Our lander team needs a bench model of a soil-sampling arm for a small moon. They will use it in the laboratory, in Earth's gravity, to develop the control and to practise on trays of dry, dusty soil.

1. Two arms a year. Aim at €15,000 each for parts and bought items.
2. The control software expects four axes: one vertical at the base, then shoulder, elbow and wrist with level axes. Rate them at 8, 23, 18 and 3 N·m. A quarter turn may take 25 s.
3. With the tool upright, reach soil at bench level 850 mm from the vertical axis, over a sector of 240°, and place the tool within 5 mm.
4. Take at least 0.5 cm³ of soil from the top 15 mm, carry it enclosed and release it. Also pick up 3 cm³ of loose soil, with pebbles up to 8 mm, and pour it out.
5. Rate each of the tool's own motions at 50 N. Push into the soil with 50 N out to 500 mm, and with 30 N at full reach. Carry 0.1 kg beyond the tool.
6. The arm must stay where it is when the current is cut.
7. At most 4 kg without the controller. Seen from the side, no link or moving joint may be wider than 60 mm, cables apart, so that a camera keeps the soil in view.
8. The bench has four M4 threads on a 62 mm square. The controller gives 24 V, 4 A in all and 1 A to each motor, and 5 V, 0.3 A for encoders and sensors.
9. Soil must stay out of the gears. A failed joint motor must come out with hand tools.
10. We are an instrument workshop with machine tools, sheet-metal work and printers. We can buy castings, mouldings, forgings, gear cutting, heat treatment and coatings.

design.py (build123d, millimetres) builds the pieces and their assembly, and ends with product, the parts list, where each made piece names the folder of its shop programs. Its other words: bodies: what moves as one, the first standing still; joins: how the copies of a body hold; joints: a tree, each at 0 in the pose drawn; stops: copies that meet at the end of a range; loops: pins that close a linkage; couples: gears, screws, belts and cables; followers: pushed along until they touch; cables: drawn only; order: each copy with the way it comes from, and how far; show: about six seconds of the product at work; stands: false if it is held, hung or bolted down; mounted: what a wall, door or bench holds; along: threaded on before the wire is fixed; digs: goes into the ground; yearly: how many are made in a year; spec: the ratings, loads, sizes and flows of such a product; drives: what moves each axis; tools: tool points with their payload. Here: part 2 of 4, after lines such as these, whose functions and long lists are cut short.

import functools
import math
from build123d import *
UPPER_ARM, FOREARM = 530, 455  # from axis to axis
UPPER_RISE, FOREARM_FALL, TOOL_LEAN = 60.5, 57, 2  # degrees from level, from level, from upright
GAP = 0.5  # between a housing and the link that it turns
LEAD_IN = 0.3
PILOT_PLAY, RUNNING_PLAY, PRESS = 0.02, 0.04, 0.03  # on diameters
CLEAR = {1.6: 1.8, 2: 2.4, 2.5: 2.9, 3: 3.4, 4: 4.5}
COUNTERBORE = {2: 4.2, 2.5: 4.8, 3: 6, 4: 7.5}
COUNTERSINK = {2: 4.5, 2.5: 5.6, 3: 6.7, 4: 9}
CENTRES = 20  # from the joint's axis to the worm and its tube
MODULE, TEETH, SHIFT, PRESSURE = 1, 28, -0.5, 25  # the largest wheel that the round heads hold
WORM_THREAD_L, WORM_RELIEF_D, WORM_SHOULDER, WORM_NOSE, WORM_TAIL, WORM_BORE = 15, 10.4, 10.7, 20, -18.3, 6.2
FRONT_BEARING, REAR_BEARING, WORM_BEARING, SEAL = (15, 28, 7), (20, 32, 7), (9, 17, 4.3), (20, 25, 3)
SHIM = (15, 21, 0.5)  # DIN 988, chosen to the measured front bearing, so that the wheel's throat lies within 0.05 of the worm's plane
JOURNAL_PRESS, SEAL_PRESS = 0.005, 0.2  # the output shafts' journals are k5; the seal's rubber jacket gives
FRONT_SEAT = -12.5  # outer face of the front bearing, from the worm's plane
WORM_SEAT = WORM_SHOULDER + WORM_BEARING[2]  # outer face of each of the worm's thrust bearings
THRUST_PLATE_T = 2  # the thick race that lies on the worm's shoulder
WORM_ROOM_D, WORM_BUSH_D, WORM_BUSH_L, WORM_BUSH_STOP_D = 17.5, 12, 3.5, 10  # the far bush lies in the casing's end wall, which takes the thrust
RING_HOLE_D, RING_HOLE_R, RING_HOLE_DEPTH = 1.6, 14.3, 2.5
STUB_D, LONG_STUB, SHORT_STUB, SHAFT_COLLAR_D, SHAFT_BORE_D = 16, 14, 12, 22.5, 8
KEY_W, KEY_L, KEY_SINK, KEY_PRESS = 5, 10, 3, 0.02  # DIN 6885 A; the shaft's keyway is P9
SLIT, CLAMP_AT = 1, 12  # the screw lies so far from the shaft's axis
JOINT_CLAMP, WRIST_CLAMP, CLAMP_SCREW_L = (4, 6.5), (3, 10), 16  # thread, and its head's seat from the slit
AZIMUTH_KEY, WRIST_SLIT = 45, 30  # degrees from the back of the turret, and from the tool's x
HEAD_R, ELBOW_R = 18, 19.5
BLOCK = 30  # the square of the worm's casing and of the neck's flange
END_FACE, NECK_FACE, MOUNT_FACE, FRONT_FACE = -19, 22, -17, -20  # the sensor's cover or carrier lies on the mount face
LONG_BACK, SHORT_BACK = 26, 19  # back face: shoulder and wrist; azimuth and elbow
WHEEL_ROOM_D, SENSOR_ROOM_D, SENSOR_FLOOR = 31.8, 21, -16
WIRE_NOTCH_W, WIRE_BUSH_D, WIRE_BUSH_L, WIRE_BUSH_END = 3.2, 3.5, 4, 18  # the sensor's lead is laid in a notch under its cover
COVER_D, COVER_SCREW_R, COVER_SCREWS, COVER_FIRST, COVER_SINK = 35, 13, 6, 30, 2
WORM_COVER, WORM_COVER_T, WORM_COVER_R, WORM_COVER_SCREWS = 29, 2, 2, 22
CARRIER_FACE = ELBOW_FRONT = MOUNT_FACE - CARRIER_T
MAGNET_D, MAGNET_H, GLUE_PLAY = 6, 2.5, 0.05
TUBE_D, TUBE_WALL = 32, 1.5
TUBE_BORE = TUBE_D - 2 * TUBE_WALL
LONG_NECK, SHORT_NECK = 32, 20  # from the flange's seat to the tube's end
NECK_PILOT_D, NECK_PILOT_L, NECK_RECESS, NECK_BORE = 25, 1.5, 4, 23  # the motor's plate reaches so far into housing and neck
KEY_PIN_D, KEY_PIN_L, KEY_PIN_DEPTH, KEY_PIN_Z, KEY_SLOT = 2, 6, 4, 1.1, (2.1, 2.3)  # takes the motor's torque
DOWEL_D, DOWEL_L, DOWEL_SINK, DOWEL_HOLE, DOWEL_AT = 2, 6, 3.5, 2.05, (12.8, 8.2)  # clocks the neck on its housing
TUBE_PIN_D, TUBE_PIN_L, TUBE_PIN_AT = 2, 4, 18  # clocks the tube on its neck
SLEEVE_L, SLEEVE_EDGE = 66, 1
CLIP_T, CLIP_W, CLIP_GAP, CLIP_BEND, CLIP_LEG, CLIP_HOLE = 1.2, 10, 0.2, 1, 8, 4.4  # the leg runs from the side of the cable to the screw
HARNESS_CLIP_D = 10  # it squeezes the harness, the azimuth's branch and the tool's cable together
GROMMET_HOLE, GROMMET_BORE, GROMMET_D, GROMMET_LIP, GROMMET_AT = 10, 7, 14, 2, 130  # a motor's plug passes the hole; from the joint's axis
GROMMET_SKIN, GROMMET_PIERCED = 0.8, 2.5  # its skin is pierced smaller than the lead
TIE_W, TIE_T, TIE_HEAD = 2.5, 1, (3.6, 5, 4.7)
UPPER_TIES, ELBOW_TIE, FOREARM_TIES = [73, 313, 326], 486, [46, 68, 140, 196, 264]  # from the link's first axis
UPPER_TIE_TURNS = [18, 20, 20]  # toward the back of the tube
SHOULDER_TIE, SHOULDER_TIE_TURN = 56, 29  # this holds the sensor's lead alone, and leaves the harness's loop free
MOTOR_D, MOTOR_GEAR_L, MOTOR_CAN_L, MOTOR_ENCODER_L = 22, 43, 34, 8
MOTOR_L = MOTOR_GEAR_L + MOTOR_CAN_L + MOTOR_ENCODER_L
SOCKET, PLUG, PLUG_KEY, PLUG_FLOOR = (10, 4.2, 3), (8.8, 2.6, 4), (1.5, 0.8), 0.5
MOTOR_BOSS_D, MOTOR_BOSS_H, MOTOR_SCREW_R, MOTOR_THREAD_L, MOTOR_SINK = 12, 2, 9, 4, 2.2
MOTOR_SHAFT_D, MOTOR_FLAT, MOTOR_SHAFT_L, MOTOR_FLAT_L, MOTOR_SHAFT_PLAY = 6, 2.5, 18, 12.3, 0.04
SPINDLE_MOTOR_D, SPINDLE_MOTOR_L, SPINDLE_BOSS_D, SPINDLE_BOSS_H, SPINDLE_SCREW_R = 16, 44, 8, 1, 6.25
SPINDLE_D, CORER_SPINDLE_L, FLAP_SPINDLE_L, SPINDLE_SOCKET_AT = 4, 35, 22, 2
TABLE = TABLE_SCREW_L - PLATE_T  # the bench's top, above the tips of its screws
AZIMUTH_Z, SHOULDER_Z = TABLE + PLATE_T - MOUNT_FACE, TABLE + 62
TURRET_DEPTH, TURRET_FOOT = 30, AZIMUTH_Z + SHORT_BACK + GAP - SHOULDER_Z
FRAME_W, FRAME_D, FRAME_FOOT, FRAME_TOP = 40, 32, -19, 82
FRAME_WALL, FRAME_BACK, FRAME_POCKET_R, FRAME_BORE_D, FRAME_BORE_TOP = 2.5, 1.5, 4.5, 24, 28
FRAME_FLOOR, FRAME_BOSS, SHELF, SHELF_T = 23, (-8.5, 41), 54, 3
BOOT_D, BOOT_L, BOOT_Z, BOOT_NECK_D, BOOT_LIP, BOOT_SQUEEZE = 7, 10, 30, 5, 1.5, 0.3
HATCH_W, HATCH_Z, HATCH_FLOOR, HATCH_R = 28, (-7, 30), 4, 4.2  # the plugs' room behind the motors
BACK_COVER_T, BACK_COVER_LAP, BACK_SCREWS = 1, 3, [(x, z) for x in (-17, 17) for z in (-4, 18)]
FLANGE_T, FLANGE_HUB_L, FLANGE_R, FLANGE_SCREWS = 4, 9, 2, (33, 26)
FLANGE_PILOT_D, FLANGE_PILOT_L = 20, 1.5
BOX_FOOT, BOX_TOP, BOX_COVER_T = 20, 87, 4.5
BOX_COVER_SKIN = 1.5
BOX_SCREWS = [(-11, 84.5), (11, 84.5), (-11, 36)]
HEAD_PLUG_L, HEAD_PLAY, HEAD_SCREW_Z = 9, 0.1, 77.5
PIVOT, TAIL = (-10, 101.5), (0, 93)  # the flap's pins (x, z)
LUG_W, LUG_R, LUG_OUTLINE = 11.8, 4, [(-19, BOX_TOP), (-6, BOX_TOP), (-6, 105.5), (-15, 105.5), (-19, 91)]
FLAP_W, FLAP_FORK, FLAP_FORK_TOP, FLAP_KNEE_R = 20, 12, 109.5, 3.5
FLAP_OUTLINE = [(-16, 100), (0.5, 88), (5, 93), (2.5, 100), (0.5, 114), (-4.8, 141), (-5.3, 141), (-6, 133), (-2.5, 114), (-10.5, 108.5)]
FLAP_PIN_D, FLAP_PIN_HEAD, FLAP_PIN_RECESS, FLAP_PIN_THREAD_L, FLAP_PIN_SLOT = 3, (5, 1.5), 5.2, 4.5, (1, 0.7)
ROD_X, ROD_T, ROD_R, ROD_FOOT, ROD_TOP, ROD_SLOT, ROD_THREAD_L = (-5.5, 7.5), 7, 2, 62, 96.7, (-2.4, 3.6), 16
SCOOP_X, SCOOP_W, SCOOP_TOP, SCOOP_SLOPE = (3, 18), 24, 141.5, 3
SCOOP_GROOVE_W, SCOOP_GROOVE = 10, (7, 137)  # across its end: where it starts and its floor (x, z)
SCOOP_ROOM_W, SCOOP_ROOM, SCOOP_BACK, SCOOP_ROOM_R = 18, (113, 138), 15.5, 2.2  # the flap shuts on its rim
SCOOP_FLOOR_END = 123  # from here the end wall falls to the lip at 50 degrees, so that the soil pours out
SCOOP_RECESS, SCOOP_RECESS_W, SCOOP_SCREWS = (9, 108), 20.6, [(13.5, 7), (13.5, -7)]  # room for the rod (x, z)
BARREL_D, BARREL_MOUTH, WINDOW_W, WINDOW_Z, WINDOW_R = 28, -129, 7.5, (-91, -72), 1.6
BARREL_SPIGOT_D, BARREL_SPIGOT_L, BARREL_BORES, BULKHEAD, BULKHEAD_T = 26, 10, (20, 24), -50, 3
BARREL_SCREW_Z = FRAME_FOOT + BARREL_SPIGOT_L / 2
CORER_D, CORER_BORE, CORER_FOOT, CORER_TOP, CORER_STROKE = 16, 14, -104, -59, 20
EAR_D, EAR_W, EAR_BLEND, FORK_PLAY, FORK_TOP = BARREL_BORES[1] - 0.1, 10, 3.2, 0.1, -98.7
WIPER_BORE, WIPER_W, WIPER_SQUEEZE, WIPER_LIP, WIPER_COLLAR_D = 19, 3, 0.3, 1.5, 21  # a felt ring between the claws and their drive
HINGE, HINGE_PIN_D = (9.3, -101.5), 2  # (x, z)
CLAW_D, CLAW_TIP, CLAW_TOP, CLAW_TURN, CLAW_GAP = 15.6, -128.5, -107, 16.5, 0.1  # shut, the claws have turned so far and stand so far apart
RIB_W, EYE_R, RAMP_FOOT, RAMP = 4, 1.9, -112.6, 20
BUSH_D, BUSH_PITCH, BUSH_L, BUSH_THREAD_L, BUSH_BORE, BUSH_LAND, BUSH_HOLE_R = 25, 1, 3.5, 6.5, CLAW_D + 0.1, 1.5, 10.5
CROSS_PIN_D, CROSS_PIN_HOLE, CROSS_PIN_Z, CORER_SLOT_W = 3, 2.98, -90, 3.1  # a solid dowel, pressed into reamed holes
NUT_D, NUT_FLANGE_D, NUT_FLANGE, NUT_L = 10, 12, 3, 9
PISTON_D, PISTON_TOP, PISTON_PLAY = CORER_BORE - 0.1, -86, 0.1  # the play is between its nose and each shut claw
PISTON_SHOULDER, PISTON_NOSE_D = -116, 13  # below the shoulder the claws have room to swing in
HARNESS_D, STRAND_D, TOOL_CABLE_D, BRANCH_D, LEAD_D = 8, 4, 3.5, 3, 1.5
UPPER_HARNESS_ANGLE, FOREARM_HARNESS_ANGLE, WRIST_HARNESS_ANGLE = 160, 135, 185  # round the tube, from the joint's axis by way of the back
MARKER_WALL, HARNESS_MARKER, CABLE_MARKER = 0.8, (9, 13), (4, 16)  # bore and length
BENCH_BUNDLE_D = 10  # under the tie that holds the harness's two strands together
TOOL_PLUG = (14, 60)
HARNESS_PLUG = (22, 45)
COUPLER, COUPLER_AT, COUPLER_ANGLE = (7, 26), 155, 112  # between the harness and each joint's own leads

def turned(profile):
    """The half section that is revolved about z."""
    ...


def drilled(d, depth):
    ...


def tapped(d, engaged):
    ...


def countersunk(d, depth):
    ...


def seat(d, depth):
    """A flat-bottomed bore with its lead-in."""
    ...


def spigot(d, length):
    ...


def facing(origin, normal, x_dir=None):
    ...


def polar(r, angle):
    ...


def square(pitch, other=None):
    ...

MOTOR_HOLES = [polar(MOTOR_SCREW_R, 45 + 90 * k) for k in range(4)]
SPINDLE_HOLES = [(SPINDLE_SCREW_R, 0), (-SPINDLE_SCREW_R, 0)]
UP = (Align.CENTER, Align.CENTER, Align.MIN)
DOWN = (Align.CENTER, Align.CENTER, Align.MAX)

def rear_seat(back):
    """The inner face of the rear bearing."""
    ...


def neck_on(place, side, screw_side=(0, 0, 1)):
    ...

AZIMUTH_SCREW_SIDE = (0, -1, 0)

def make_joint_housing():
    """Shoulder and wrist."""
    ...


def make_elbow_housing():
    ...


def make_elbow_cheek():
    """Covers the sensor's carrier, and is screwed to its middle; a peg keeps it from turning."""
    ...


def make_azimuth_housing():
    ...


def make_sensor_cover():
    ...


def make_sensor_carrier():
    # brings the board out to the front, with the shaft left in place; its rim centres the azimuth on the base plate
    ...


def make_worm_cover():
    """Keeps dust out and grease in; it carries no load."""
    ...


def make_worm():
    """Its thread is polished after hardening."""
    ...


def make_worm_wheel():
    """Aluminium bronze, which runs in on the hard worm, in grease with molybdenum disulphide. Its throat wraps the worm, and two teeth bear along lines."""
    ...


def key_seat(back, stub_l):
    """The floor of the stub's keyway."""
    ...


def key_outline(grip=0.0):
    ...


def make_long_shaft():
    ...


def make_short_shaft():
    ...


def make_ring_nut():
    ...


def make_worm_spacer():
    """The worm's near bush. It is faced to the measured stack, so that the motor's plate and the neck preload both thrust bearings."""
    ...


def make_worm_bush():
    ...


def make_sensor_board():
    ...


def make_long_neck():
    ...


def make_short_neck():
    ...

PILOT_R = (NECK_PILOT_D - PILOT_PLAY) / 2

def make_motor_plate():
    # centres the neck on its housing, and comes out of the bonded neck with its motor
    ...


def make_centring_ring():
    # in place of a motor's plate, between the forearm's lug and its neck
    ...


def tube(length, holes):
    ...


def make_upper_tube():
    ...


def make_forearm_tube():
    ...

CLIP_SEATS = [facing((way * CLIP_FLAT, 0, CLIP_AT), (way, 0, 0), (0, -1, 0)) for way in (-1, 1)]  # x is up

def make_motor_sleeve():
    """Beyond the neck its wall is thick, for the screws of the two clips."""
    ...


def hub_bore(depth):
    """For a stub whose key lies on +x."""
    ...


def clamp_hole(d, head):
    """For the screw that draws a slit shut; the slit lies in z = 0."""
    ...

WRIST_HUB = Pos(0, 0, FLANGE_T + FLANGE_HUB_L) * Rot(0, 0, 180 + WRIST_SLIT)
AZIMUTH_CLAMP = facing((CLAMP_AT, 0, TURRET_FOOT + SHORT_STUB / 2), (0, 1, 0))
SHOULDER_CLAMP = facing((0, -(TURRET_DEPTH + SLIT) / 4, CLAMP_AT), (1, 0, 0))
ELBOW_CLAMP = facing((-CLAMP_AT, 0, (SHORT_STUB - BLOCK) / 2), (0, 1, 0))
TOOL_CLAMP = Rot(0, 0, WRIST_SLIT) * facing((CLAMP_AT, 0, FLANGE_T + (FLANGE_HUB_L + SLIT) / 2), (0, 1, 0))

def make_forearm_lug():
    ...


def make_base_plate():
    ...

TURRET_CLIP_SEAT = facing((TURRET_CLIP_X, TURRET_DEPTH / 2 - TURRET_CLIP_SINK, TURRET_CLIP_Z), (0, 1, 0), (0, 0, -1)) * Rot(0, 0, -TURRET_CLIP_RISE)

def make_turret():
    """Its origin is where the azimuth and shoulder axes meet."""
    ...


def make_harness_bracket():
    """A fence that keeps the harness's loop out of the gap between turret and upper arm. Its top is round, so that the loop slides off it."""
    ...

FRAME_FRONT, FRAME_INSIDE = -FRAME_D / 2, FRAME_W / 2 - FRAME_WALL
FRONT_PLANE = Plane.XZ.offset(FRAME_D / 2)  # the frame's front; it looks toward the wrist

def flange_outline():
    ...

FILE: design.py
def make_tool_flange():
    with BuildPart() as flange:
        extrude(flange_outline(), FLANGE_T)
        add(spigot(2 * HEAD_R, FLANGE_T + FLANGE_HUB_L))
        with Locations(Rot(180, 0, 0)):
            add(spigot(FLANGE_PILOT_D - PILOT_PLAY, FLANGE_PILOT_L))
        add(hub_bore(FLANGE_T + FLANGE_HUB_L + FLANGE_PILOT_L).moved(WRIST_HUB), mode=Mode.SUBTRACT)
        with Locations(*square(*FLANGE_SCREWS)):
            Hole(CLEAR[2.5] / 2)
        add(clamp_hole(*WRIST_CLAMP).moved(TOOL_CLAMP), mode=Mode.SUBTRACT)
        with Locations(Pos(0, 0, FLANGE_T) * Rot(0, 0, WRIST_SLIT)):  # frees half of the hub from the plate, and parts it into two jaws
            Box(BLOCK, 2 * BLOCK, SLIT, align=(Align.MIN, Align.CENTER, Align.MIN), mode=Mode.SUBTRACT)
            Box(BLOCK, SLIT, BLOCK, align=(Align.MIN, Align.CENTER, Align.MIN), mode=Mode.SUBTRACT)
    return flange.part


def frame_pockets():
    # above and below the shelf that carries the flap's motor
    with BuildSketch(FRONT_PLANE) as pockets:
        Polygon((FRAME_BOSS[0], FRAME_FLOOR), (FRAME_INSIDE, FRAME_FLOOR), (FRAME_INSIDE, SHELF),
                (-FRAME_INSIDE, SHELF), (-FRAME_INSIDE, FRAME_BOSS[1]), FRAME_BOSS, align=None)
        with Locations((0, SHELF + SHELF_T)):
            Rectangle(2 * FRAME_INSIDE, BOX_TOP - SHELF, align=(Align.CENTER, Align.MIN))
        fillet(pockets.vertices(), FRAME_POCKET_R - 0.3)
    return pockets.sketch


def hatch_outline():
    with BuildSketch(Plane.XZ.offset(-HATCH_FLOOR)) as hatch:
        with Locations((0, sum(HATCH_Z) / 2)):
            RectangleRounded(HATCH_W, HATCH_Z[1] - HATCH_Z[0], HATCH_R)
    return hatch.sketch


def boot_notch():
    # the tool's cable is laid in here with its plugs on, and the box's cover shuts it in
    with BuildSketch(Plane.YZ.offset(FRAME_W / 2)) as notch:
        with Locations((FRAME_FRONT, BOOT_Z)):
            SlotOverall(2 * BOOT_NECK_D, BOOT_NECK_D)
    return notch.sketch


def spindle_motor_seat(depth):
    Cylinder(SPINDLE_BOSS_D / 2, depth, align=UP, mode=Mode.SUBTRACT)
    with Locations(*SPINDLE_HOLES):
        Cylinder(CLEAR[2] / 2, depth, align=UP, mode=Mode.SUBTRACT)


def make_tool_frame():
    with BuildPart() as frame:
        with Locations((0, 0, FRAME_FOOT)):
            Box(FRAME_W, FRAME_D, FRAME_TOP - FRAME_FOOT, align=UP)
        extrude(frame_pockets(), FRAME_D - FRAME_BACK, dir=(0, 1, 0), mode=Mode.SUBTRACT)
        with Locations(facing((0, 0, FRAME_FOOT), (0, 0, -1))):
            add(seat(BARREL_SPIGOT_D, BARREL_SPIGOT_L + GAP), mode=Mode.SUBTRACT)
            Hole(FRAME_BORE_D / 2, FRAME_BORE_TOP - FRAME_FOOT)
        with Locations((0, 0, SHELF)):
            spindle_motor_seat(SHELF_T)
        with Locations(FRONT_PLANE):
            add(seat(FLANGE_PILOT_D, FLANGE_PILOT_L + LEAD_IN), mode=Mode.SUBTRACT)
            with Locations(*square(*FLANGE_SCREWS)):
                add(tapped(2.5, 4), mode=Mode.SUBTRACT)
            with Locations(BOX_SCREWS[2]):
                add(tapped(2, 3.5), mode=Mode.SUBTRACT)
        for way in (1, -1):
            with Locations(*[facing((way * FRAME_W / 2, 0, z), (way, 0, 0)) for z in (BARREL_SCREW_Z, HEAD_SCREW_Z)]):
                add(countersunk(2.5, FRAME_W / 4), mode=Mode.SUBTRACT)
        extrude(boot_notch(), -2 * FRAME_WALL, mode=Mode.SUBTRACT)
        extrude(hatch_outline(), FRAME_D / 2, dir=(0, 1, 0), mode=Mode.SUBTRACT)
        with Locations(*[facing((x, FRAME_D / 2, z), (0, 1, 0)) for x, z in BACK_SCREWS]):
            add(tapped(2, 3), mode=Mode.SUBTRACT)
    return frame.part


def back_cover_outline():
    with BuildSketch() as outline:
        with Locations((0, sum(HATCH_Z) / 2)):
            RectangleRounded(FRAME_W, HATCH_Z[1] - HATCH_Z[0] + 2 * BACK_COVER_LAP, FLANGE_R)
    return outline.sketch


def make_back_cover():
    # over the motors' plugs
    with BuildPart() as cover:
        extrude(back_cover_outline(), BACK_COVER_T)
        with Locations(*BACK_SCREWS):
            Hole(CLEAR[2] / 2)
    return cover.part


def box_cover_recess():
    # inside the cover, clear of its screws
    with BuildSketch() as recess:
        Polygon((FRAME_BOSS[0] + 1, FRAME_FLOOR), (FRAME_INSIDE, FRAME_FLOOR), (FRAME_INSIDE, HEAD_SCREW_Z),
                (-FRAME_INSIDE, HEAD_SCREW_Z), (-FRAME_INSIDE, FRAME_BOSS[1]), (FRAME_BOSS[0] + 1, FRAME_BOSS[1]), align=None)
        fillet(recess.vertices(), FRAME_POCKET_R)
    return recess.sketch


def make_box_cover():
    with BuildPart() as cover:
        with Locations((0, BOX_FOOT)):
            Box(FRAME_W, BOX_TOP - BOX_FOOT, BOX_COVER_T, align=(Align.CENTER, Align.MIN, Align.MIN))
        extrude(box_cover_recess(), BOX_COVER_T - BOX_COVER_SKIN, dir=(0, 0, 1), mode=Mode.SUBTRACT)
        with Locations(*[(x, y, BOX_COVER_T) for x, y in BOX_SCREWS]):
            CounterBoreHole(CLEAR[2] / 2, COUNTERBORE[2] / 2, COVER_SINK)
    return cover.part


def rod_section(play=0.0):
    with BuildSketch() as shape:
        with Locations((sum(ROD_X) / 2, 0)):
            RectangleRounded(ROD_X[1] - ROD_X[0] + play, ROD_T + play, ROD_R)
    return shape.sketch


def pivot_lug_outline():
    with BuildSketch(Plane.XZ) as outline:
        Polygon(*LUG_OUTLINE, align=None)
        fillet(outline.vertices().group_by(Axis.Y)[-1], LUG_R)
    return outline.sketch


HEAD_FOOT = FRAME_TOP - HEAD_PLUG_L


def make_jaw_head():
    """Closes the frame's top, guides the flap's rod, and carries the flap and the scoop."""
    with BuildPart() as head:
        with Locations((0, 0, FRAME_TOP)):
            Box(FRAME_W, FRAME_D, BOX_TOP - FRAME_TOP, align=UP)
        with Locations((0, FRAME_FRONT, HEAD_FOOT)):
            Box(2 * FRAME_INSIDE - HEAD_PLAY, FRAME_D - FRAME_BACK - HEAD_PLAY / 2, HEAD_PLUG_L, align=(Align.CENTER, Align.MIN, Align.MIN))
        extrude(pivot_lug_outline(), LUG_W / 2, both=True)
        extrude(rod_section(HEAD_PLAY).moved(Pos(0, 0, HEAD_FOOT)), BOX_TOP - HEAD_FOOT, mode=Mode.SUBTRACT)
        with Locations(FRONT_PLANE):
            with Locations(PIVOT):
                Hole(FLAP_PIN_D / 2)
            with Locations(*BOX_SCREWS[:2]):
                add(tapped(2, 3.5), mode=Mode.SUBTRACT)
        with Locations(*[facing((x, y, HEAD_FOOT), (0, 0, -1)) for x, y in SCOOP_SCREWS]):
            CounterBoreHole(CLEAR[2.5] / 2, COUNTERBORE[2.5] / 2, HEAD_PLUG_L)
        with Locations(*[facing((way * FRAME_INSIDE, 0, HEAD_SCREW_Z), (way, 0, 0)) for way in (1, -1)]):
            add(tapped(2.5, 3.5), mode=Mode.SUBTRACT)
    return head.part


def scoop_outline():
    with BuildSketch(Plane.XZ) as outline:
        Polygon((SCOOP_X[0], BOX_TOP), (SCOOP_X[1], BOX_TOP), (SCOOP_X[1], SCOOP_TOP - SCOOP_SLOPE), (SCOOP_X[0], SCOOP_TOP), align=None)
    return outline.sketch


def scoop_pocket(width, low, high, x=SCOOP_X[0]):
    with BuildSketch(Plane.YZ.offset(x)) as pocket:
        with Locations((0, (low + high) / 2)):
            RectangleRounded(width, high - low, SCOOP_ROOM_R)
    return pocket.sketch


def scoop_groove():
    with BuildSketch(Plane.XY.offset(SCOOP_GROOVE[1])) as groove:
        with Locations((SCOOP_GROOVE[0], 0)):
            RectangleRounded(SCOOP_X[1], SCOOP_GROOVE_W, SCOOP_ROOM_R, align=(Align.MIN, Align.CENTER))
    return groove.sketch


def make_scoop():
    with BuildPart() as scoop:
        extrude(scoop_outline(), SCOOP_W / 2, both=True)
        loft([scoop_pocket(SCOOP_ROOM_W, *SCOOP_ROOM), scoop_pocket(SCOOP_ROOM_W, SCOOP_ROOM[0], SCOOP_FLOOR_END, SCOOP_BACK)], ruled=True, mode=Mode.SUBTRACT)
        extrude(scoop_groove(), SCOOP_TOP - SCOOP_GROOVE[1], mode=Mode.SUBTRACT)
        extrude(scoop_pocket(SCOOP_RECESS_W, FRAME_TOP, SCOOP_RECESS[1]), SCOOP_RECESS[0] - SCOOP_X[0], mode=Mode.SUBTRACT)
        with Locations(*[facing((x, y, BOX_TOP), (0, 0, -1)) for x, y in SCOOP_SCREWS]):
            add(tapped(2.5, 5), mode=Mode.SUBTRACT)
    return scoop.part


def flap_outline():
    """A bell crank with a blade; the blade's edge is bevelled."""
    with BuildSketch(Plane.XZ) as outline:
        Polygon(*FLAP_OUTLINE, align=None)
        fillet(outline.vertices().filter_by(lambda v: v.Y < FLAP_FORK_TOP or v.Y < SCOOP_ROOM[1] - 10 and v.X < 0), FLAP_KNEE_R)
    return outline.sketch


def make_flap():
    with BuildPart() as flap:
        extrude(flap_outline(), FLAP_W / 2, both=True)
        with Locations((0, 0, FLAP_FORK_TOP)):
            Box(FRAME_W, FLAP_FORK, BLOCK, align=DOWN, mode=Mode.SUBTRACT)
        with Locations(Plane.XZ.offset(FLAP_W / 2)), Locations(PIVOT, TAIL):
            CounterBoreHole(FLAP_PIN_D / 2, FLAP_PIN_RECESS / 2, FLAP_PIN_HEAD[1])  # reamed in front, tapped behind
    return flap.part


FLAP_PIN_L, FLAP_PIN_R = FLAP_W - FLAP_PIN_HEAD[1], (FLAP_PIN_D - RUNNING_PLAY) / 2
FLAP_PIN_PROFILE = [(0, -FLAP_PIN_L), (FLAP_PIN_R, -FLAP_PIN_L, LEAD_IN), (FLAP_PIN_R, 0),
                    (FLAP_PIN_HEAD[0] / 2, 0), (FLAP_PIN_HEAD[0] / 2, FLAP_PIN_HEAD[1]), (0, FLAP_PIN_HEAD[1])]


def make_flap_pin():
    with BuildPart() as pin:
        revolve(turned(FLAP_PIN_PROFILE), Axis.Z)
        with Locations((0, 0, FLAP_PIN_HEAD[1])):
            Box(2 * FLAP_PIN_HEAD[0], *FLAP_PIN_SLOT, align=DOWN, mode=Mode.SUBTRACT)
    return pin.part


def rod_slot():
    with BuildSketch(Plane.XZ) as slot:
        with Locations((sum(ROD_SLOT) / 2, TAIL[1])):
            SlotCenterToCenter(ROD_SLOT[1] - ROD_SLOT[0], FLAP_PIN_D)
    return slot.sketch


def make_flap_rod():
    """The lead screw's nut; its slot swings the flap."""
    with BuildPart() as rod:
        extrude(rod_section().moved(Pos(0, 0, ROD_FOOT)), ROD_TOP - ROD_FOOT)
        extrude(rod_slot(), ROD_T, both=True, mode=Mode.SUBTRACT)
        with Locations(facing((0, 0, ROD_FOOT), (0, 0, -1))):
            add(tapped(SPINDLE_D, ROD_THREAD_L), mode=Mode.SUBTRACT)
    return rod.part


BARREL_TOP = FRAME_FOOT + BARREL_SPIGOT_L
BARREL_OUTSIDE = [(BARREL_D / 2, BARREL_MOUTH, 0.5), (BARREL_D / 2, FRAME_FOOT),
                  ((BARREL_SPIGOT_D - PILOT_PLAY) / 2, FRAME_FOOT), ((BARREL_SPIGOT_D - PILOT_PLAY) / 2, BARREL_TOP, 0.5)]
BARREL_UPPER_BORE = [(BARREL_BORES[0] / 2, BARREL_TOP, LEAD_IN), (BARREL_BORES[0] / 2, BULKHEAD), (SPINDLE_BOSS_D / 2, BULKHEAD)]
BARREL_LOWER_BORE = [(SPINDLE_BOSS_D / 2, BULKHEAD - BULKHEAD_T), (BARREL_BORES[1] / 2, BULKHEAD - BULKHEAD_T),
                     (BARREL_BORES[1] / 2, BARREL_MOUTH + BUSH_THREAD_L), (BUSH_D / 2, BARREL_MOUTH + BUSH_THREAD_L), (BUSH_D / 2, BARREL_MOUTH, LEAD_IN)]


def window_outline():
    with BuildSketch(Plane.XZ) as window:
        with Locations((0, sum(WINDOW_Z) / 2)):
            RectangleRounded(WINDOW_W, WINDOW_Z[1] - WINDOW_Z[0], WINDOW_R)
    return window.sketch


def make_barrel():
    with BuildPart() as barrel:
        revolve(turned(BARREL_OUTSIDE + BARREL_UPPER_BORE + BARREL_LOWER_BORE), Axis.Z)
        with Locations((0, 0, BULKHEAD - BULKHEAD_T)):
            spindle_motor_seat(BULKHEAD_T)
        extrude(window_outline(), BARREL_D / 2, mode=Mode.SUBTRACT)
        with Locations(facing((0, 0, CROSS_PIN_Z), (1, 0, 0))):
            Hole(CROSS_PIN_HOLE / 2)
        with Locations(facing((0, 0, BARREL_SCREW_Z), (1, 0, 0))):
            Hole(2.5 / 2)
    return barrel.part


BUSH_OUTSIDE = [(BUSH_D / 2, 0, LEAD_IN), (BUSH_D / 2, BUSH_L, LEAD_IN)]
BUSH_INSIDE = [(BUSH_BORE / 2 + BUSH_L - BUSH_LAND, BUSH_L), (BUSH_BORE / 2, BUSH_LAND), (BUSH_BORE / 2, 0)]  # the sharp outer edge wipes the claws
BUSH_HOLES = [(0, BUSH_HOLE_R), (0, -BUSH_HOLE_R)]


def make_nose_bush():
    """The claws' ramps run on its inner rim. It is screwed in until they just meet at the end of the stroke,
    where 1.5 mm are left for grit under the corer's ears."""
    with BuildPart() as bush:
        revolve(turned(BUSH_OUTSIDE + BUSH_INSIDE), Axis.Z)
        with Locations(*[facing((x, y, 0), (0, 0, -1)) for x, y in BUSH_HOLES]):  # for a pin spanner
            add(drilled(RING_HOLE_D, BUSH_LAND), mode=Mode.SUBTRACT)
    return bush.part


NUT_SEAT, WIPER_FOOT = CORER_TOP - NUT_L + NUT_FLANGE, FORK_TOP + WIPER_LIP
WIPER_TOP = WIPER_FOOT + WIPER_W
CORER_OUTSIDE = [(EAR_D / 2, CORER_FOOT), (EAR_D / 2, WIPER_FOOT), (WIPER_BORE / 2, WIPER_FOOT), (WIPER_BORE / 2, WIPER_TOP),
                 (WIPER_COLLAR_D / 2, WIPER_TOP), (WIPER_COLLAR_D / 2, WIPER_TOP + WIPER_LIP, 0.5),
                 (CORER_D / 2, WIPER_TOP + WIPER_LIP), (CORER_D / 2, CORER_TOP, LEAD_IN)]
CORER_INSIDE = [(NUT_D / 2, CORER_TOP, LEAD_IN), (NUT_D / 2, NUT_SEAT), (CORER_BORE / 2, NUT_SEAT), (CORER_BORE / 2, CORER_FOOT, LEAD_IN)]


def corer_slot():
    """Runs on the cross pin, which keeps the corer from turning and ends its stroke."""
    with BuildSketch(Plane.YZ) as slot:
        with Locations((0, CROSS_PIN_Z + CORER_STROKE / 2)):
            SlotCenterToCenter(CORER_STROKE, CORER_SLOT_W, rotation=90)
    return slot.sketch


def ear_outline():
    with BuildSketch() as outline:
        Circle(CORER_D / 2)
        Rectangle(BLOCK, EAR_W)
        fillet(outline.vertices().filter_by(lambda v: abs(v.X) < CORER_D / 2), EAR_BLEND)
    return outline.sketch


def make_corer():
    """Carries the claws in two forked ears. These and the flange above them run in the barrel's bore."""
    with BuildPart() as corer:
        revolve(turned(CORER_OUTSIDE + CORER_INSIDE), Axis.Z)
        with BuildSketch(Plane.XY.offset(CORER_FOOT)):
            Circle(BLOCK / 2)
            add(ear_outline(), mode=Mode.SUBTRACT)
        extrude(amount=FORK_TOP - CORER_FOOT, mode=Mode.SUBTRACT)
        with Locations((0, 0, FORK_TOP)):
            Box(BLOCK, RIB_W + FORK_PLAY, FORK_TOP - CORER_FOOT, align=DOWN, mode=Mode.SUBTRACT)
        with Locations(*[facing((way * HINGE[0], 0, HINGE[1]), (0, 1, 0)) for way in (1, -1)]):
            Hole(HINGE_PIN_D / 2)
        extrude(corer_slot(), CORER_D, both=True, mode=Mode.SUBTRACT)
    return corer.part


def wiper_outline():
    with BuildSketch() as outline:
        Circle(BARREL_BORES[1] / 2 + WIPER_SQUEEZE)
        Circle(WIPER_BORE / 2, mode=Mode.SUBTRACT)
    return outline.sketch


def make_wiper_ring():
    """Keeps soil from the window, the slots and the lead screw, whichever way the tool points. The barrel squeezes it by a ninth."""
    with BuildPart() as ring:
        extrude(wiper_outline(), WIPER_W)
    return ring.part


RIB_R, EYE_TOP, EYE_D = HINGE[0] + EYE_R, HINGE[1] + EYE_R, HINGE_PIN_D + RUNNING_PLAY
RAMP_TOP = RAMP_FOOT + (RIB_R - CLAW_D / 2) / math.tan(math.radians(RAMP))
CLAW_OUTSIDE = [(CLAW_D / 2, CLAW_TIP), (CLAW_D / 2, RAMP_FOOT), (RIB_R, RAMP_TOP), (RIB_R, EYE_TOP, 0.5)]
CLAW_INSIDE = [(CORER_BORE / 2, EYE_TOP, LEAD_IN), (CORER_BORE / 2, CLAW_TIP)]
CLAW_FACE = Pos(HINGE[0], 0, HINGE[1]) * Rot(0, -CLAW_TURN, 0) * Pos(CLAW_GAP / 2 - HINGE[0], 0, 0)  # stands upright when the claw is shut


def make_claw():
    """A tube cut off on the slant, which also bevels its point. Shut, the two enclose 0.6 cm3 under the piston."""
    with BuildPart() as claw:
        revolve(turned(CLAW_OUTSIDE + CLAW_INSIDE), Axis.Z)
        with BuildSketch(Plane.XY.offset(RAMP_FOOT)):  # only the rib is left of the cone
            Circle(BLOCK / 2)
            Circle(CLAW_D / 2, mode=Mode.SUBTRACT)
            Rectangle(BLOCK, RIB_W, align=(Align.MIN, Align.CENTER), mode=Mode.SUBTRACT)
        extrude(amount=EYE_TOP - RAMP_FOOT, mode=Mode.SUBTRACT)
        with BuildSketch(Plane.XY.offset(CLAW_TOP)):
            Circle(BLOCK / 2)
            Rectangle(BLOCK, RIB_W, align=(Align.MIN, Align.CENTER), mode=Mode.SUBTRACT)
        extrude(amount=EYE_TOP - CLAW_TOP, mode=Mode.SUBTRACT)
        with Locations(CLAW_FACE):
            Box(BLOCK, BLOCK, 3 * BLOCK, align=(Align.MAX, Align.CENTER, Align.CENTER), mode=Mode.SUBTRACT)
        with Locations(facing((HINGE[0], 0, HINGE[1]), (0, 1, 0))):
            Hole(EYE_D / 2)
    return claw.part


NUT_R = (NUT_D - GLUE_PLAY) / 2  # bonded; its flange does the pushing
NUT_PROFILE = [(0, NUT_FLANGE - NUT_L), (NUT_R, NUT_FLANGE - NUT_L, 0.5), (NUT_R, 0), (NUT_FLANGE_D / 2, 0), (NUT_FLANGE_D / 2, NUT_FLANGE), (0, NUT_FLANGE)]


def make_corer_nut():
    with BuildPart() as nut:
        revolve(turned(NUT_PROFILE), Axis.Z)
        Hole(SPINDLE_D / 2)
    return nut.part


PISTON_PROFILE = [(0, PISTON_TOP), (PISTON_D / 2, PISTON_TOP, 0.5), (PISTON_D / 2, PISTON_SHOULDER), (PISTON_NOSE_D / 2, PISTON_SHOULDER - 1),
                  (PISTON_NOSE_D / 2, CLAW_TIP), (0, CLAW_TIP)]
NOSE_AXIS = Pos(HINGE[0], 0, HINGE[1] - CORER_STROKE) * Rot(0, CLAW_TURN, 0) * Pos(-HINGE[0] - PISTON_PLAY, 0, 0)  # of a shut claw's bore, less the play


def make_piston():
    """It stands still. Its nose has the section of the two shut claws, and is the lid of their sample.
    As the claws are drawn in, it spreads them and strips the sample out."""
    with BuildPart() as stock:
        Box(CORER_BORE, 2 * CORER_BORE, CORER_STROKE, align=(Align.MIN, Align.CENTER, Align.MAX))
        Cylinder(CORER_BORE / 2, CORER_STROKE, align=DOWN, mode=Mode.SUBTRACT)
    with BuildPart() as piston:
        revolve(turned(PISTON_PROFILE), Axis.Z)
        with PolarLocations(0, 2):
            add(stock.part.moved(NOSE_AXIS), mode=Mode.SUBTRACT)
        with Locations(facing((0, 0, CROSS_PIN_Z), (1, 0, 0))):
            Hole(CROSS_PIN_HOLE / 2)
    return piston.part


# ================================================================ bought parts
SOCKET_HEAD = {1.6: (3, 1.5), 2: (3.8, 1.5), 2.5: (4.5, 2), 3: (5.5, 2.5), 4: (7, 3)}  # head and key, ISO 4762


def screw(d, length, head, key):
    """head: the head's profile from the shank outward and up; z = 0 is the face that bears."""
    with BuildPart() as part:
        revolve(turned([(0, -length), (d / 2, -length, 0.12 * d), *head, (0, head[-1][1])]), Axis.Z)
        with BuildSketch(Plane.XY.offset(head[-1][1])):
            RegularPolygon(key / 2, 6, major_radius=False)
        extrude(amount=-0.4 * d, mode=Mode.SUBTRACT)
    return part.part


@functools.cache
def cap_screw(d, length):
    head, key = SOCKET_HEAD[d]
    return screw(d, length, [(d / 2, 0), (head / 2, 0), (head / 2, 0.9 * d), (0.46 * head, d)], key)


@functools.cache
def button_screw(d, length):
    return screw(d, length, [(d / 2, 0), (0.94 * d, 0), (0.94 * d, 0.09 * d), (0.86 * d, 0.23 * d), (0.66 * d, 0.43 * d), (0.4 * d, 0.55 * d)], 0.6 * d)


@functools.cache
def flat_screw(d, length):
    return screw(d, length, [(d / 2, (d - COUNTERSINK[d]) / 2), (COUNTERSINK[d] / 2, 0)], 0.6 * d)


def inner_ring(bore, outside, width):
    r = bore / 2 + 0.16 * (outside - bore)
    with BuildPart() as ring:
        revolve(turned([(bore / 2, 0, 0.2), (r, 0), (r, width), (bore / 2, width, 0.2)]), Axis.Z)
    return ring.part


def outer_ring(bore, outside, width):
    """With the balls and shields, which stand back from its faces."""
    r, land = bore / 2 + 0.16 * (outside - bore) + 0.03, outside / 2 - 0.16 * (outside - bore)
    with BuildPart() as ring:
        revolve(turned([(r, 0.3), (land, 0.3), (land, 0), (outside / 2, 0, LEAD_IN), (outside / 2, width, LEAD_IN),
                        (land, width), (land, width - 0.3), (r, width - 0.3)]), Axis.Z)
    return ring.part


def make_thrust_plate():
    with BuildPart() as plate:
        Cylinder(WORM_BEARING[1] / 2, THRUST_PLATE_T, align=UP)
        Hole(WORM_BEARING[0] / 2)
    return plate.part


def make_thrust_needles():
    """The thin race with its needles and their cage, which stands back from the plate."""
    bore, outside, width, cage = WORM_BEARING[0] / 2 + 0.05, WORM_BEARING[1] / 2, WORM_BEARING[2], THRUST_PLATE_T + 0.2
    with BuildPart() as needles:
        revolve(turned([(bore, cage), (bore + 0.7, cage), (bore + 0.7, THRUST_PLATE_T), (outside - 0.7, THRUST_PLATE_T), (outside - 0.7, cage),
                        (outside, cage), (outside, width, LEAD_IN), (bore, width)]), Axis.Z)
    return needles.part


def make_wheel_shim():
    with BuildPart() as shim:
        Cylinder(SHIM[1] / 2, SHIM[2], align=UP)
        Hole(SHIM[0] / 2 + 0.03)
    return shim.part


def make_lip_seal():
    bore, outside, width = SEAL[0] / 2, (SEAL[1] + SEAL_PRESS) / 2, SEAL[2]
    with BuildPart() as seal:
        revolve(turned([(bore + 0.4, 0), (outside, 0, LEAD_IN), (outside, width), (outside - 0.7, width), (outside - 0.7, 1.2),
                        (bore + 0.9, 1.2), (bore + 0.6, width), (bore, width), (bore, width - 1)]), Axis.Z)
    return seal.part


def make_magnet():
    with BuildPart() as magnet:
        Cylinder(MAGNET_D / 2, MAGNET_H, align=UP)
        chamfer(magnet.edges().filter_by(GeomType.CIRCLE), 0.15)
    return magnet.part


def slotted_pin(d, length, wall, taper, slot):
    with BuildPart() as pin:
        with Locations((0, 0, -length / 2)):
            Cylinder(d / 2, length)
            chamfer(pin.edges().filter_by(GeomType.CIRCLE), taper, 0.5 * wall)
            Cylinder(d / 2 - wall, length, mode=Mode.SUBTRACT)
        with Locations((0, -d / 2, -length / 2)):
            Box(slot, d, length, mode=Mode.SUBTRACT)
    return pin.part


def make_tube_pin():
    return slotted_pin(TUBE_PIN_D, TUBE_PIN_L, 0.4, 0.4, 0.24)


def make_key_pin():
    return slotted_pin(KEY_PIN_D, KEY_PIN_L, 0.4, 0.4, 0.24)


def dowel(d, length):
    with BuildPart() as pin:
        Cylinder(d / 2, length, align=UP)
        chamfer(pin.edges().filter_by(GeomType.CIRCLE), 0.1 * d)
    return pin.part


def make_hub_key():
    with BuildPart() as key:
        extrude(key_outline(), KEY_W)
        chamfer(key.edges().filter_by(Plane.XY), LEAD_IN)
    return key.part


def make_lead_grommet():
    """It rides on the lead. The notch's flanks squeeze its wall by a seventh, and it fills 86% of the notch."""
    with BuildPart() as grommet:
        Cylinder(WIRE_BUSH_D / 2, WIRE_BUSH_L, align=DOWN)
        Hole(LEAD_D / 2)
    return grommet.part


def make_gearbox():
    with BuildPart() as box:
        Cylinder(MOTOR_D / 2, MOTOR_GEAR_L, align=DOWN)
        chamfer(box.edges().filter_by(GeomType.CIRCLE), 0.4)
        add(spigot(MOTOR_BOSS_D - PILOT_PLAY, MOTOR_BOSS_H))
        with Locations(*MOTOR_HOLES):
            Hole(1, MOTOR_THREAD_L)
        Hole(MOTOR_SHAFT_D / 2 + 0.05, MOTOR_THREAD_L)
    return box.part


MOTOR_SOCKET = facing((0, 0, -MOTOR_L), (0, 0, -1))
SPINDLE_SOCKET = facing((0, SPINDLE_SOCKET_AT, -SPINDLE_MOTOR_L - SOCKET[1] / 2), (0, 1, 0), (-1, 0, 0))


def make_motor_plug(grip=PRESS):
    """Six ways, with a rib that keys it and a friction lock."""
    with BuildPart() as plug:
        with Locations((0, 0, PLUG_FLOOR)):
            Box(PLUG[0] + grip, PLUG[1] + grip, PLUG[2], align=UP)
            with Locations((PLUG[0] / 4, PLUG[1] / 2)):
                Box(*PLUG_KEY, PLUG[2], align=UP)
    return plug.part


def motor_socket():
    with BuildPart() as socket:
        Box(*SOCKET, align=UP)
        add(make_motor_plug(0), mode=Mode.SUBTRACT)
    return socket.part


def make_motor():
    with BuildPart() as motor:
        with Locations((0, 0, -MOTOR_GEAR_L)):
            Cylinder(MOTOR_D / 2, MOTOR_CAN_L, align=DOWN)
            chamfer(motor.edges().filter_by(GeomType.CIRCLE), 0.6)
            Cylinder(MOTOR_D / 2 - 2, MOTOR_CAN_L + MOTOR_ENCODER_L, align=DOWN)  # the encoder's cap
        add(motor_socket().moved(MOTOR_SOCKET))
    return motor.part

def make_motor_shaft():
    with BuildPart() as part:
        revolve(turned([(0, -MOTOR_THREAD_L), (MOTOR_SHAFT_D / 2, -MOTOR_THREAD_L), (MOTOR_SHAFT_D / 2, MOTOR_SHAFT_L, 0.4), (0, MOTOR_SHAFT_L)]), Axis.Z)
        with Locations((MOTOR_FLAT, 0, MOTOR_SHAFT_L)):
            Box(MOTOR_SHAFT_D, MOTOR_SHAFT_D, MOTOR_FLAT_L, align=(Align.MIN, Align.CENTER, Align.MAX), mode=Mode.SUBTRACT)
    return part.part


def make_spindle_motor():
    r = SPINDLE_MOTOR_D / 2
    with BuildPart() as motor:
        revolve(turned([(0, 0), (r, 0, LEAD_IN), (r, -20, LEAD_IN), (r - 0.4, -20), (r - 0.4, -SPINDLE_MOTOR_L, 0.6), (0, -SPINDLE_MOTOR_L)]), Axis.Z)
        add(spigot(SPINDLE_BOSS_D - PILOT_PLAY, SPINDLE_BOSS_H))
        add(motor_socket().moved(SPINDLE_SOCKET))
        with Locations(*SPINDLE_HOLES):
            Hole(1, MOTOR_THREAD_L)
        Hole(SPINDLE_D / 2 + 0.05, MOTOR_THREAD_L)
    return motor.part


def spindle(length):
    with BuildPart() as part:
        revolve(turned([(0, -MOTOR_THREAD_L), (SPINDLE_D / 2, -MOTOR_THREAD_L), (SPINDLE_D / 2, length, 0.5), (0, length)]), Axis.Z)
    return part.part


def make_sleeve_grommet():
    r, hole, bore, pierced, skin = GROMMET_D / 2, GROMMET_HOLE / 2, GROMMET_BORE / 2, GROMMET_PIERCED / 2, GROMMET_LIP - GROMMET_SKIN
    with BuildPart() as grommet:
        revolve(turned([(bore, skin), (pierced, skin), (pierced, GROMMET_LIP), (r, GROMMET_LIP, 0.6), (r, 0), (hole, 0), (hole, -TUBE_WALL),
                        (r, -TUBE_WALL, 0.6), (r, -TUBE_WALL - GROMMET_LIP, 0.6), (bore, -TUBE_WALL - GROMMET_LIP, 0.3)]), Axis.Z)
    return grommet.part


def make_grommet():
    """The same, as it lies bent round a tube; z runs along the tube."""
    with BuildPart() as grommet:
        with BuildSketch():
            for r, mode in ((TUBE_D / 2 + GROMMET_LIP, Mode.ADD), (TUBE_BORE / 2 - GROMMET_LIP, Mode.SUBTRACT)):
                Circle(r, mode=mode)
        extrude(amount=GROMMET_D, both=True)
        with Locations(facing((0, 0, 0), (1, 0, 0))):
            Cylinder(GROMMET_D / 2, TUBE_D, align=UP, mode=Mode.INTERSECT)
            Cylinder(GROMMET_BORE / 2, TUBE_D / 2 + GROMMET_LIP - GROMMET_SKIN, align=UP, mode=Mode.SUBTRACT)
            Hole(GROMMET_PIERCED / 2)
        add(tube(2 * GROMMET_D, [(GROMMET_D, GROMMET_HOLE)]).moved(Pos(0, 0, -GROMMET_D)), mode=Mode.SUBTRACT)
    return grommet.part


def make_cable_boot():
    """The frame's notch and the box's cover squeeze its neck onto the cable."""
    r, groove, bore = BOOT_D / 2, (BOOT_NECK_D + BOOT_SQUEEZE) / 2, TOOL_CABLE_D / 2
    with BuildPart() as boot:
        revolve(turned([(bore, BOOT_L), (groove, BOOT_L), (r, 0), (groove, 0), (groove, -FRAME_WALL),
                        (r, -FRAME_WALL), (r, -FRAME_WALL - BOOT_LIP, 0.5), (bore, -FRAME_WALL - BOOT_LIP)]), Axis.Z)
    return boot.part


def cable_tie(bundle, head_angle):
    """Round the tube and the harness, which lies on +x."""
    r, reach = TUBE_D / 2, (TUBE_D + bundle) / 2
    leave = math.degrees(math.acos((r - bundle / 2) / reach))
    with BuildPart() as tie:
        for grow, mode in ((TIE_T, Mode.ADD), (0, Mode.SUBTRACT)):
            big, small = polar(r + grow, leave), polar(bundle / 2 + grow, leave)
            with BuildSketch():
                with BuildLine():
                    ThreePointArc(big, (-r - grow, 0), (big[0], -big[1]))
                    ThreePointArc((reach + small[0], small[1]), (reach + bundle / 2 + grow, 0), (reach + small[0], -small[1]))
                    for way in (1, -1):
                        Line((big[0], way * big[1]), (reach + small[0], way * small[1]))
                make_face()
            extrude(amount=TIE_W / 2, both=True, mode=mode)
        with PolarLocations(r + TIE_T / 2, 1, head_angle):
            Box(*TIE_HEAD, align=(Align.MIN, Align.CENTER, Align.CENTER))
    return tie.part


def clip_centre(d):
    return Pos(-d / 2 - CLIP_LEG, 0, d / 2 + CLIP_T)


def p_clip(d):
    """Its screw hole is at the origin, and the cable runs along y. The screw draws its legs shut."""
    (x, _, z), r, bend, upper = clip_centre(d).position, (d + CLIP_T) / 2, CLIP_BEND + CLIP_T / 2, 1.5 * CLIP_T + CLIP_GAP
    fall = math.degrees(math.asin((z - upper - bend) / (r + bend)))
    knee = x + polar(r + bend, fall)[0]
    with BuildPart() as clip:
        with BuildLine(Plane.XZ) as path:
            Line((CLIP_W / 2, CLIP_T / 2), (x, CLIP_T / 2))
            CenterArc((x, z), r, -90, -270 - fall)
            CenterArc((knee, upper + bend), bend, 180 - fall, 90 + fall)
            Line((knee, upper), (CLIP_W / 2, upper))
        with BuildSketch(facing((CLIP_W / 2, 0, CLIP_T / 2), (-1, 0, 0), (0, 1, 0))):
            Rectangle(CLIP_W, CLIP_T)
        sweep(path=path.line)
        Hole(CLIP_HOLE / 2)
        fillet(clip.edges().filter_by(Axis.Z).group_by(Axis.X)[-1], 0.4 * CLIP_W)
    return clip.part


def marker_sleeve(bore, length):
    with BuildPart() as marker:
        Cylinder(bore / 2 + MARKER_WALL, length)
        Hole(bore / 2)
    return marker.part


def make_bench_tie():
    with BuildPart() as tie:
        Cylinder(BENCH_BUNDLE_D / 2 + TIE_T, TIE_W)
        Hole(BENCH_BUNDLE_D / 2)
        with Locations((BENCH_BUNDLE_D / 2 + TIE_T / 2, 0)):
            Box(*TIE_HEAD, align=(Align.MIN, Align.CENTER, Align.CENTER))
    return tie.part


def connector(d, length):
    """A round metal connector with its coupling ring and cable clamps."""
    r = d / 2
    with BuildPart() as plug:
        revolve(turned([(0, 0), (0.65 * r, 0), (0.65 * r, 0.1 * length), (0.85 * r, 0.14 * length), (0.85 * r, 0.42 * length),
                        (r, 0.42 * length, 0.5), (r, 0.52 * length, 0.5), (0.8 * r, 0.52 * length),
                        (0.8 * r, 0.56 * length), (r, 0.56 * length, 0.5), (r, 0.68 * length, 0.5),
                        (0.85 * r, 0.68 * length), (0.85 * r, length, 0.8), (0, length)]), Axis.Z)
    return plug.part


# ================================================================ where things stand
def along(angle):
    """The direction in the arm's plane that rises by so many degrees from +x."""
    x, z = polar(1, angle)
    return Vector(x, 0, z)


BACK = Vector(0, 1, 0)
UPPER_WAY, FOREARM_WAY = along(180 - UPPER_RISE), along(180 + FOREARM_FALL)
SHOULDER_AT = Vector(0, -TURRET_DEPTH / 2 - GAP - LONG_BACK, SHOULDER_Z)
ELBOW_AT = SHOULDER_AT + UPPER_WAY * UPPER_ARM
LUG_AT = ELBOW_AT + BACK * (SHORT_BACK + GAP + BLOCK / 2)
WRIST_AT = LUG_AT + FOREARM_WAY * FOREARM
TOOL_AT = WRIST_AT + BACK * (LONG_BACK + GAP + FLANGE_HUB_L + FLANGE_T + FRAME_D / 2)

BENCH = Pos(0, 0, TABLE)
AZIMUTH = facing((0, 0, AZIMUTH_Z), (0, 0, 1), BACK)
SHOULDER, ELBOW, WRIST = facing(SHOULDER_AT, BACK, UPPER_WAY), facing(ELBOW_AT, BACK, -UPPER_WAY), facing(WRIST_AT, BACK, -FOREARM_WAY)
TURRET, LUG, TOOL = Pos(0, 0, SHOULDER_Z), facing(LUG_AT, BACK, FOREARM_WAY), Pos(TOOL_AT) * Rot(0, TOOL_LEAN, 0)
BRACKET = TURRET * Plane.XZ.offset(TURRET_DEPTH / 2).location
BOX_FRONT = TOOL * FRONT_PLANE.location


class Drive:
    """The places of one joint's pieces. side: where its worm lies; turn: how far its key stands turned."""

    def __init__(self, name, place, back, side, turn, screw_side=(0, 0, 1)):
        self.name, self.place, self.back, self.side = name, place, back, side
        self.output = place * Rot(0, 0, turn)
        self.line = place * facing((0, side * CENTRES, 0), (1, 0, 0), (0, -side, 0))
        self.worm = self.line * Rot(0, 0, 180 + side * TEETH * turn)  # unturned, its thread stands in a gap of the wheel
        self.neck = neck_on(place, side, screw_side)
        self.key_pin = self.neck * facing((PILOT_R - KEY_PIN_DEPTH + KEY_PIN_L, 0, KEY_PIN_Z), (1, 0, 0), (0, 1, 0))
        self.motor = self.neck * Pos(0, 0, NECK_RECESS) * Rot(180, 0, 0)
        self.motor_shaft = self.worm * Pos(0, 0, NECK_FACE + NECK_RECESS) * Rot(180, 0, 0)
        self.worm_bearings = [self.line * Rot(flip, 0, 0) * Pos(0, 0, WORM_SHOULDER) for flip in (180, 0)]
        self.front_bearing, self.rear_bearing = place * Pos(0, 0, FRONT_SEAT), place * Pos(0, 0, rear_seat(back))
        self.sensor = place * Rot(0, 0, 180 * (back == LONG_BACK))  # its lead leaves along x
        self.lead_exit = self.sensor * facing((WIRE_BUSH_END, 0, MOUNT_FACE + WIRE_BUSH_D / 2), (1, 0, 0))
        self.worm_cover = self.line * Pos(0, 0, END_FACE - WORM_COVER_T)
        self.key = self.output * key_seat(back, LONG_STUB if back == LONG_BACK else SHORT_STUB)


DRIVES = [Drive("azimuth", AZIMUTH, SHORT_BACK, 1, AZIMUTH_KEY, AZIMUTH_SCREW_SIDE),
          Drive("shoulder", SHOULDER, LONG_BACK, 1, 180 - UPPER_RISE),
          Drive("elbow", ELBOW, SHORT_BACK, -1, 180 - UPPER_RISE - FOREARM_FALL),
          Drive("wrist", WRIST, LONG_BACK, 1, FOREARM_FALL + TOOL_LEAN + 180 - WRIST_SLIT)]
azimuth, shoulder, elbow, wrist = DRIVES
NECKS = [(azimuth.neck, LONG_NECK), (shoulder.neck, LONG_NECK), (elbow.neck, SHORT_NECK), (wrist.neck, LONG_NECK), (neck_on(LUG, -1), SHORT_NECK)]
SLEEVE, UPPER_TUBE, FOREARM_TUBE = [drive.neck * Pos(0, 0, LONG_NECK) for drive in (azimuth, shoulder, wrist)]
CLAMPS = [TURRET * AZIMUTH_CLAMP, TURRET * SHOULDER_CLAMP, LUG * ELBOW_CLAMP, BOX_FRONT * TOOL_CLAMP]
SLEEVE_END = SLEEVE * Pos(0, 0, SLEEVE_L)
CLIPS = [*[SLEEVE * place for place in CLIP_SEATS], TURRET * TURRET_CLIP_SEAT]
HARNESS_GRIP = facing((CLIPS[0] * clip_centre(HARNESS_CLIP_D)).position, (0, -1, 0), (1, 0, 0))  # z along the harness, x toward the sleeve
TURRET_GRIP = CLIPS[2] * clip_centre(HARNESS_CLIP_D) * facing((0, 0, 0), (0, -1, 0), (-1, 0, 0))  # z along the harness, x away from the screw
COUPLERS = [facing((CLIPS[1] * clip_centre(COUPLER[0])).position, (0, 1, 0)) * Pos(0, 0, -0.55 * COUPLER[1]),
            *[drive.place * facing((COUPLER_AT, drive.side * (CENTRES - across), behind), (1, 0, 0))
              for drive in DRIVES[1:] for across, behind in [polar((TUBE_D + COUPLER[0]) / 2, COUPLER_ANGLE)]]]
UPPER_HARNESS = SHOULDER * facing((0, CENTRES, 0), (1, 0, 0), (0, *polar(1, 180 - UPPER_HARNESS_ANGLE)))  # z along the tube, x toward the harness
FOREARM_HARNESS = LUG * facing((0, -CENTRES, 0), (1, 0, 0), (0, *polar(1, FOREARM_HARNESS_ANGLE)))
UPPER_TIE_PLACES = [UPPER_HARNESS * Pos(0, 0, z) * Rot(0, 0, turn) for z, turn in zip(UPPER_TIES, UPPER_TIE_TURNS)]
SHOULDER_TIE_PLACE = UPPER_HARNESS * Pos(0, 0, SHOULDER_TIE) * Rot(0, 0, SHOULDER_TIE_TURN)
WRIST_HARNESS = FOREARM_HARNESS * Rot(0, 0, WRIST_HARNESS_ANGLE - FOREARM_HARNESS_ANGLE)
CORER_MOTOR, FLAP_MOTOR = TOOL * Pos(0, 0, BULKHEAD) * Rot(0, 180, 0), TOOL * Pos(0, 0, SHELF)
SOCKETS = [*[drive.motor * MOTOR_SOCKET for drive in DRIVES], CORER_MOTOR * SPINDLE_SOCKET, FLAP_MOTOR * SPINDLE_SOCKET]
BOOT = TOOL * facing((FRAME_W / 2, FRAME_FRONT + BOOT_NECK_D / 2, BOOT_Z), (1, 0, 0), (0, 0, 1))
BOX_BACK = TOOL * Plane.XZ.offset(-FRAME_D / 2 - BACK_COVER_T).location
CLAWS = [TOOL, TOOL * Rot(0, 0, 180)]
TOOL_CABLE_END = facing((-61, 134, TOOL_PLUG[0] / 2), (-0.2, 1, 0))
HARNESS_END = facing((-76, 340, HARNESS_PLUG[0] / 2), (-0.5, 1, 0))
MARKERS = [BENCH * facing(at, way) for at, way in (((-63, -15, 74), (0.05, 1, 0.35)), ((-232, -8, 554), (-0.55, 0.8, -0.25)))]  # along the harness
BENCH_TIE = BENCH * facing((-49, 155, 5), (0, -1, 0), (1, 0, -1))
WRIST_MARKER = WRIST_HARNESS * Pos(19.5, 0, 417)
FLIP = Rot(180, 0, 0)

if __name__ == "__main__":
    joint_housing, sensor_cover, worm_cover, board = make_joint_housing(), make_sensor_cover(), make_worm_cover(), make_sensor_board()
    worm, wheel, long_shaft, short_shaft = make_worm(), make_worm_wheel(), make_long_shaft(), make_short_shaft()
    ring_nut, spacer, carrier, motor_plate, key_pin = make_ring_nut(), make_worm_spacer(), make_sensor_carrier(), make_motor_plate(), make_key_pin()
    long_neck, short_neck, gearbox, motor, motor_shaft = make_long_neck(), make_short_neck(), make_gearbox(), make_motor(), make_motor_shaft()
    seal, magnet, hub_key, tube_pin, grommet = make_lip_seal(), make_magnet(), make_hub_key(), make_tube_pin(), make_grommet()
    flap_pin, claw, marker, coupler = make_flap_pin(), make_claw(), marker_sleeve(*HARNESS_MARKER), connector(*COUPLER)
    lead_grommet, motor_plug, neck_dowel, hinge_pin = make_lead_grommet(), make_motor_plug(), dowel(DOWEL_D, DOWEL_L), dowel(HINGE_PIN_D, EAR_W)
    harness_clip = p_clip(HARNESS_CLIP_D)
    inner, outer = [{size: ring(*size) for size in (FRONT_BEARING, REAR_BEARING)} for ring in (inner_ring, outer_ring)]
    worm_bush, thrust_plate, thrust_needles, shim = make_worm_bush(), make_thrust_plate(), make_thrust_needles(), make_wheel_shim()
    upper_tie, elbow_tie, forearm_tie, wrist_tie = cable_tie(HARNESS_D, -60), cable_tie(HARNESS_D, 185), cable_tie(HARNESS_D, -135), cable_tie(TOOL_CABLE_D, 35)
    assembly = Compound(children=[
        BENCH * make_base_plate(),  # Base plate-1
        AZIMUTH * make_azimuth_housing(),  # Azimuth housing-1
        *[place * joint_housing for place in (SHOULDER, WRIST)],  # Joint housing
        ELBOW * make_elbow_housing(),  # Elbow housing-1
        *[place * sensor_cover for place in (SHOULDER, WRIST)],  # Sensor cover
        *[drive.worm_cover * worm_cover for drive in (azimuth, shoulder, wrist)],  # Worm cover
        *[place * carrier for place in (AZIMUTH, ELBOW)],  # Sensor carrier
        ELBOW * Pos(0, 0, ELBOW_FRONT) * make_elbow_cheek(),  # Elbow cheek-1
        *[drive.worm * worm for drive in DRIVES],  # Worm
        *[drive.output * wheel for drive in DRIVES],  # Worm wheel
        *[drive.output * short_shaft for drive in (azimuth, elbow)],  # Short shaft
        *[drive.output * long_shaft for drive in (shoulder, wrist)],  # Long shaft
        *[drive.place * Pos(0, 0, drive.back) * ring_nut for drive in DRIVES],  # Ring nut
        *[drive.line * Pos(0, 0, WORM_SEAT) * spacer for drive in DRIVES],  # Worm spacer
        *[drive.line * Pos(0, 0, -WORM_SEAT - WORM_BUSH_L) * worm_bush for drive in DRIVES],  # Worm bush
        *[drive.sensor * Pos(0, 0, SENSOR_FLOOR) * board for drive in DRIVES],  # Sensor board
        *[place * long_neck for place, length in NECKS if length == LONG_NECK],  # Long neck
        *[place * short_neck for place, length in NECKS if length == SHORT_NECK],  # Short neck
        *[drive.neck * motor_plate for drive in DRIVES],  # Motor plate
        NECKS[4][0] * make_centring_ring(),  # Centring ring-1
        SLEEVE * make_motor_sleeve(),  # Motor sleeve-1
        TURRET * make_turret(),  # Turret-1
        BRACKET * make_harness_bracket(),  # Harness bracket-1
        UPPER_TUBE * make_upper_tube(),  # Upper tube-1
        LUG * make_forearm_lug(),  # Forearm lug-1
        FOREARM_TUBE * make_forearm_tube(),  # Forearm tube-1
        BOX_FRONT * make_tool_flange(),  # Tool flange-1
        TOOL * make_tool_frame(),  # Tool frame-1
        BOX_FRONT * make_box_cover(),  # Box cover-1
        BOX_BACK * make_back_cover(),  # Back cover-1
        TOOL * make_jaw_head(),  # Jaw head-1
        TOOL * make_scoop(),  # Scoop-1
        TOOL * make_flap(),  # Flap-1
        *[TOOL * facing((x, FLAP_PIN_HEAD[1] - FLAP_W / 2, z), (0, -1, 0)) * flap_pin for x, z in (PIVOT, TAIL)],  # Flap pin
        TOOL * make_flap_rod(),  # Flap rod-1
        TOOL * make_barrel(),  # Barrel-1
        TOOL * Pos(0, 0, BARREL_MOUTH) * make_nose_bush(),  # Nose bush-1
        TOOL * make_corer(),  # Corer-1
        TOOL * Pos(0, 0, WIPER_FOOT) * make_wiper_ring(),  # Wiper ring-1
        *[place * claw for place in CLAWS],  # Claw
        TOOL * Pos(0, 0, CORER_TOP) * make_corer_nut(),  # Corer nut-1
        TOOL * make_piston(),  # Piston-1
        *[drive.motor * gearbox for drive in DRIVES],  # Gearbox
        *[drive.motor * motor for drive in DRIVES],  # Motor
        *[drive.motor_shaft * motor_shaft for drive in DRIVES],  # Motor shaft
        CORER_MOTOR * make_spindle_motor(),  # Corer motor-1
        CORER_MOTOR * spindle(CORER_SPINDLE_L),  # Corer lead screw-1
        FLAP_MOTOR * make_spindle_motor(),  # Flap motor-1
        FLAP_MOTOR * spindle(FLAP_SPINDLE_L),  # Flap lead screw-1
        *[place * motor_plug for place in SOCKETS],  # Motor plug
        *[drive.front_bearing * inner[FRONT_BEARING] for drive in DRIVES],  # Front bearing inner ring
        *[drive.front_bearing * outer[FRONT_BEARING] for drive in DRIVES],  # Front bearing outer ring
        *[drive.rear_bearing * inner[REAR_BEARING] for drive in DRIVES],  # Rear bearing inner ring
        *[drive.rear_bearing * outer[REAR_BEARING] for drive in DRIVES],  # Rear bearing outer ring
        *[place * thrust_plate for drive in DRIVES for place in drive.worm_bearings],  # Thrust bearing plate
        *[place * thrust_needles for drive in DRIVES for place in drive.worm_bearings],  # Thrust bearing needles
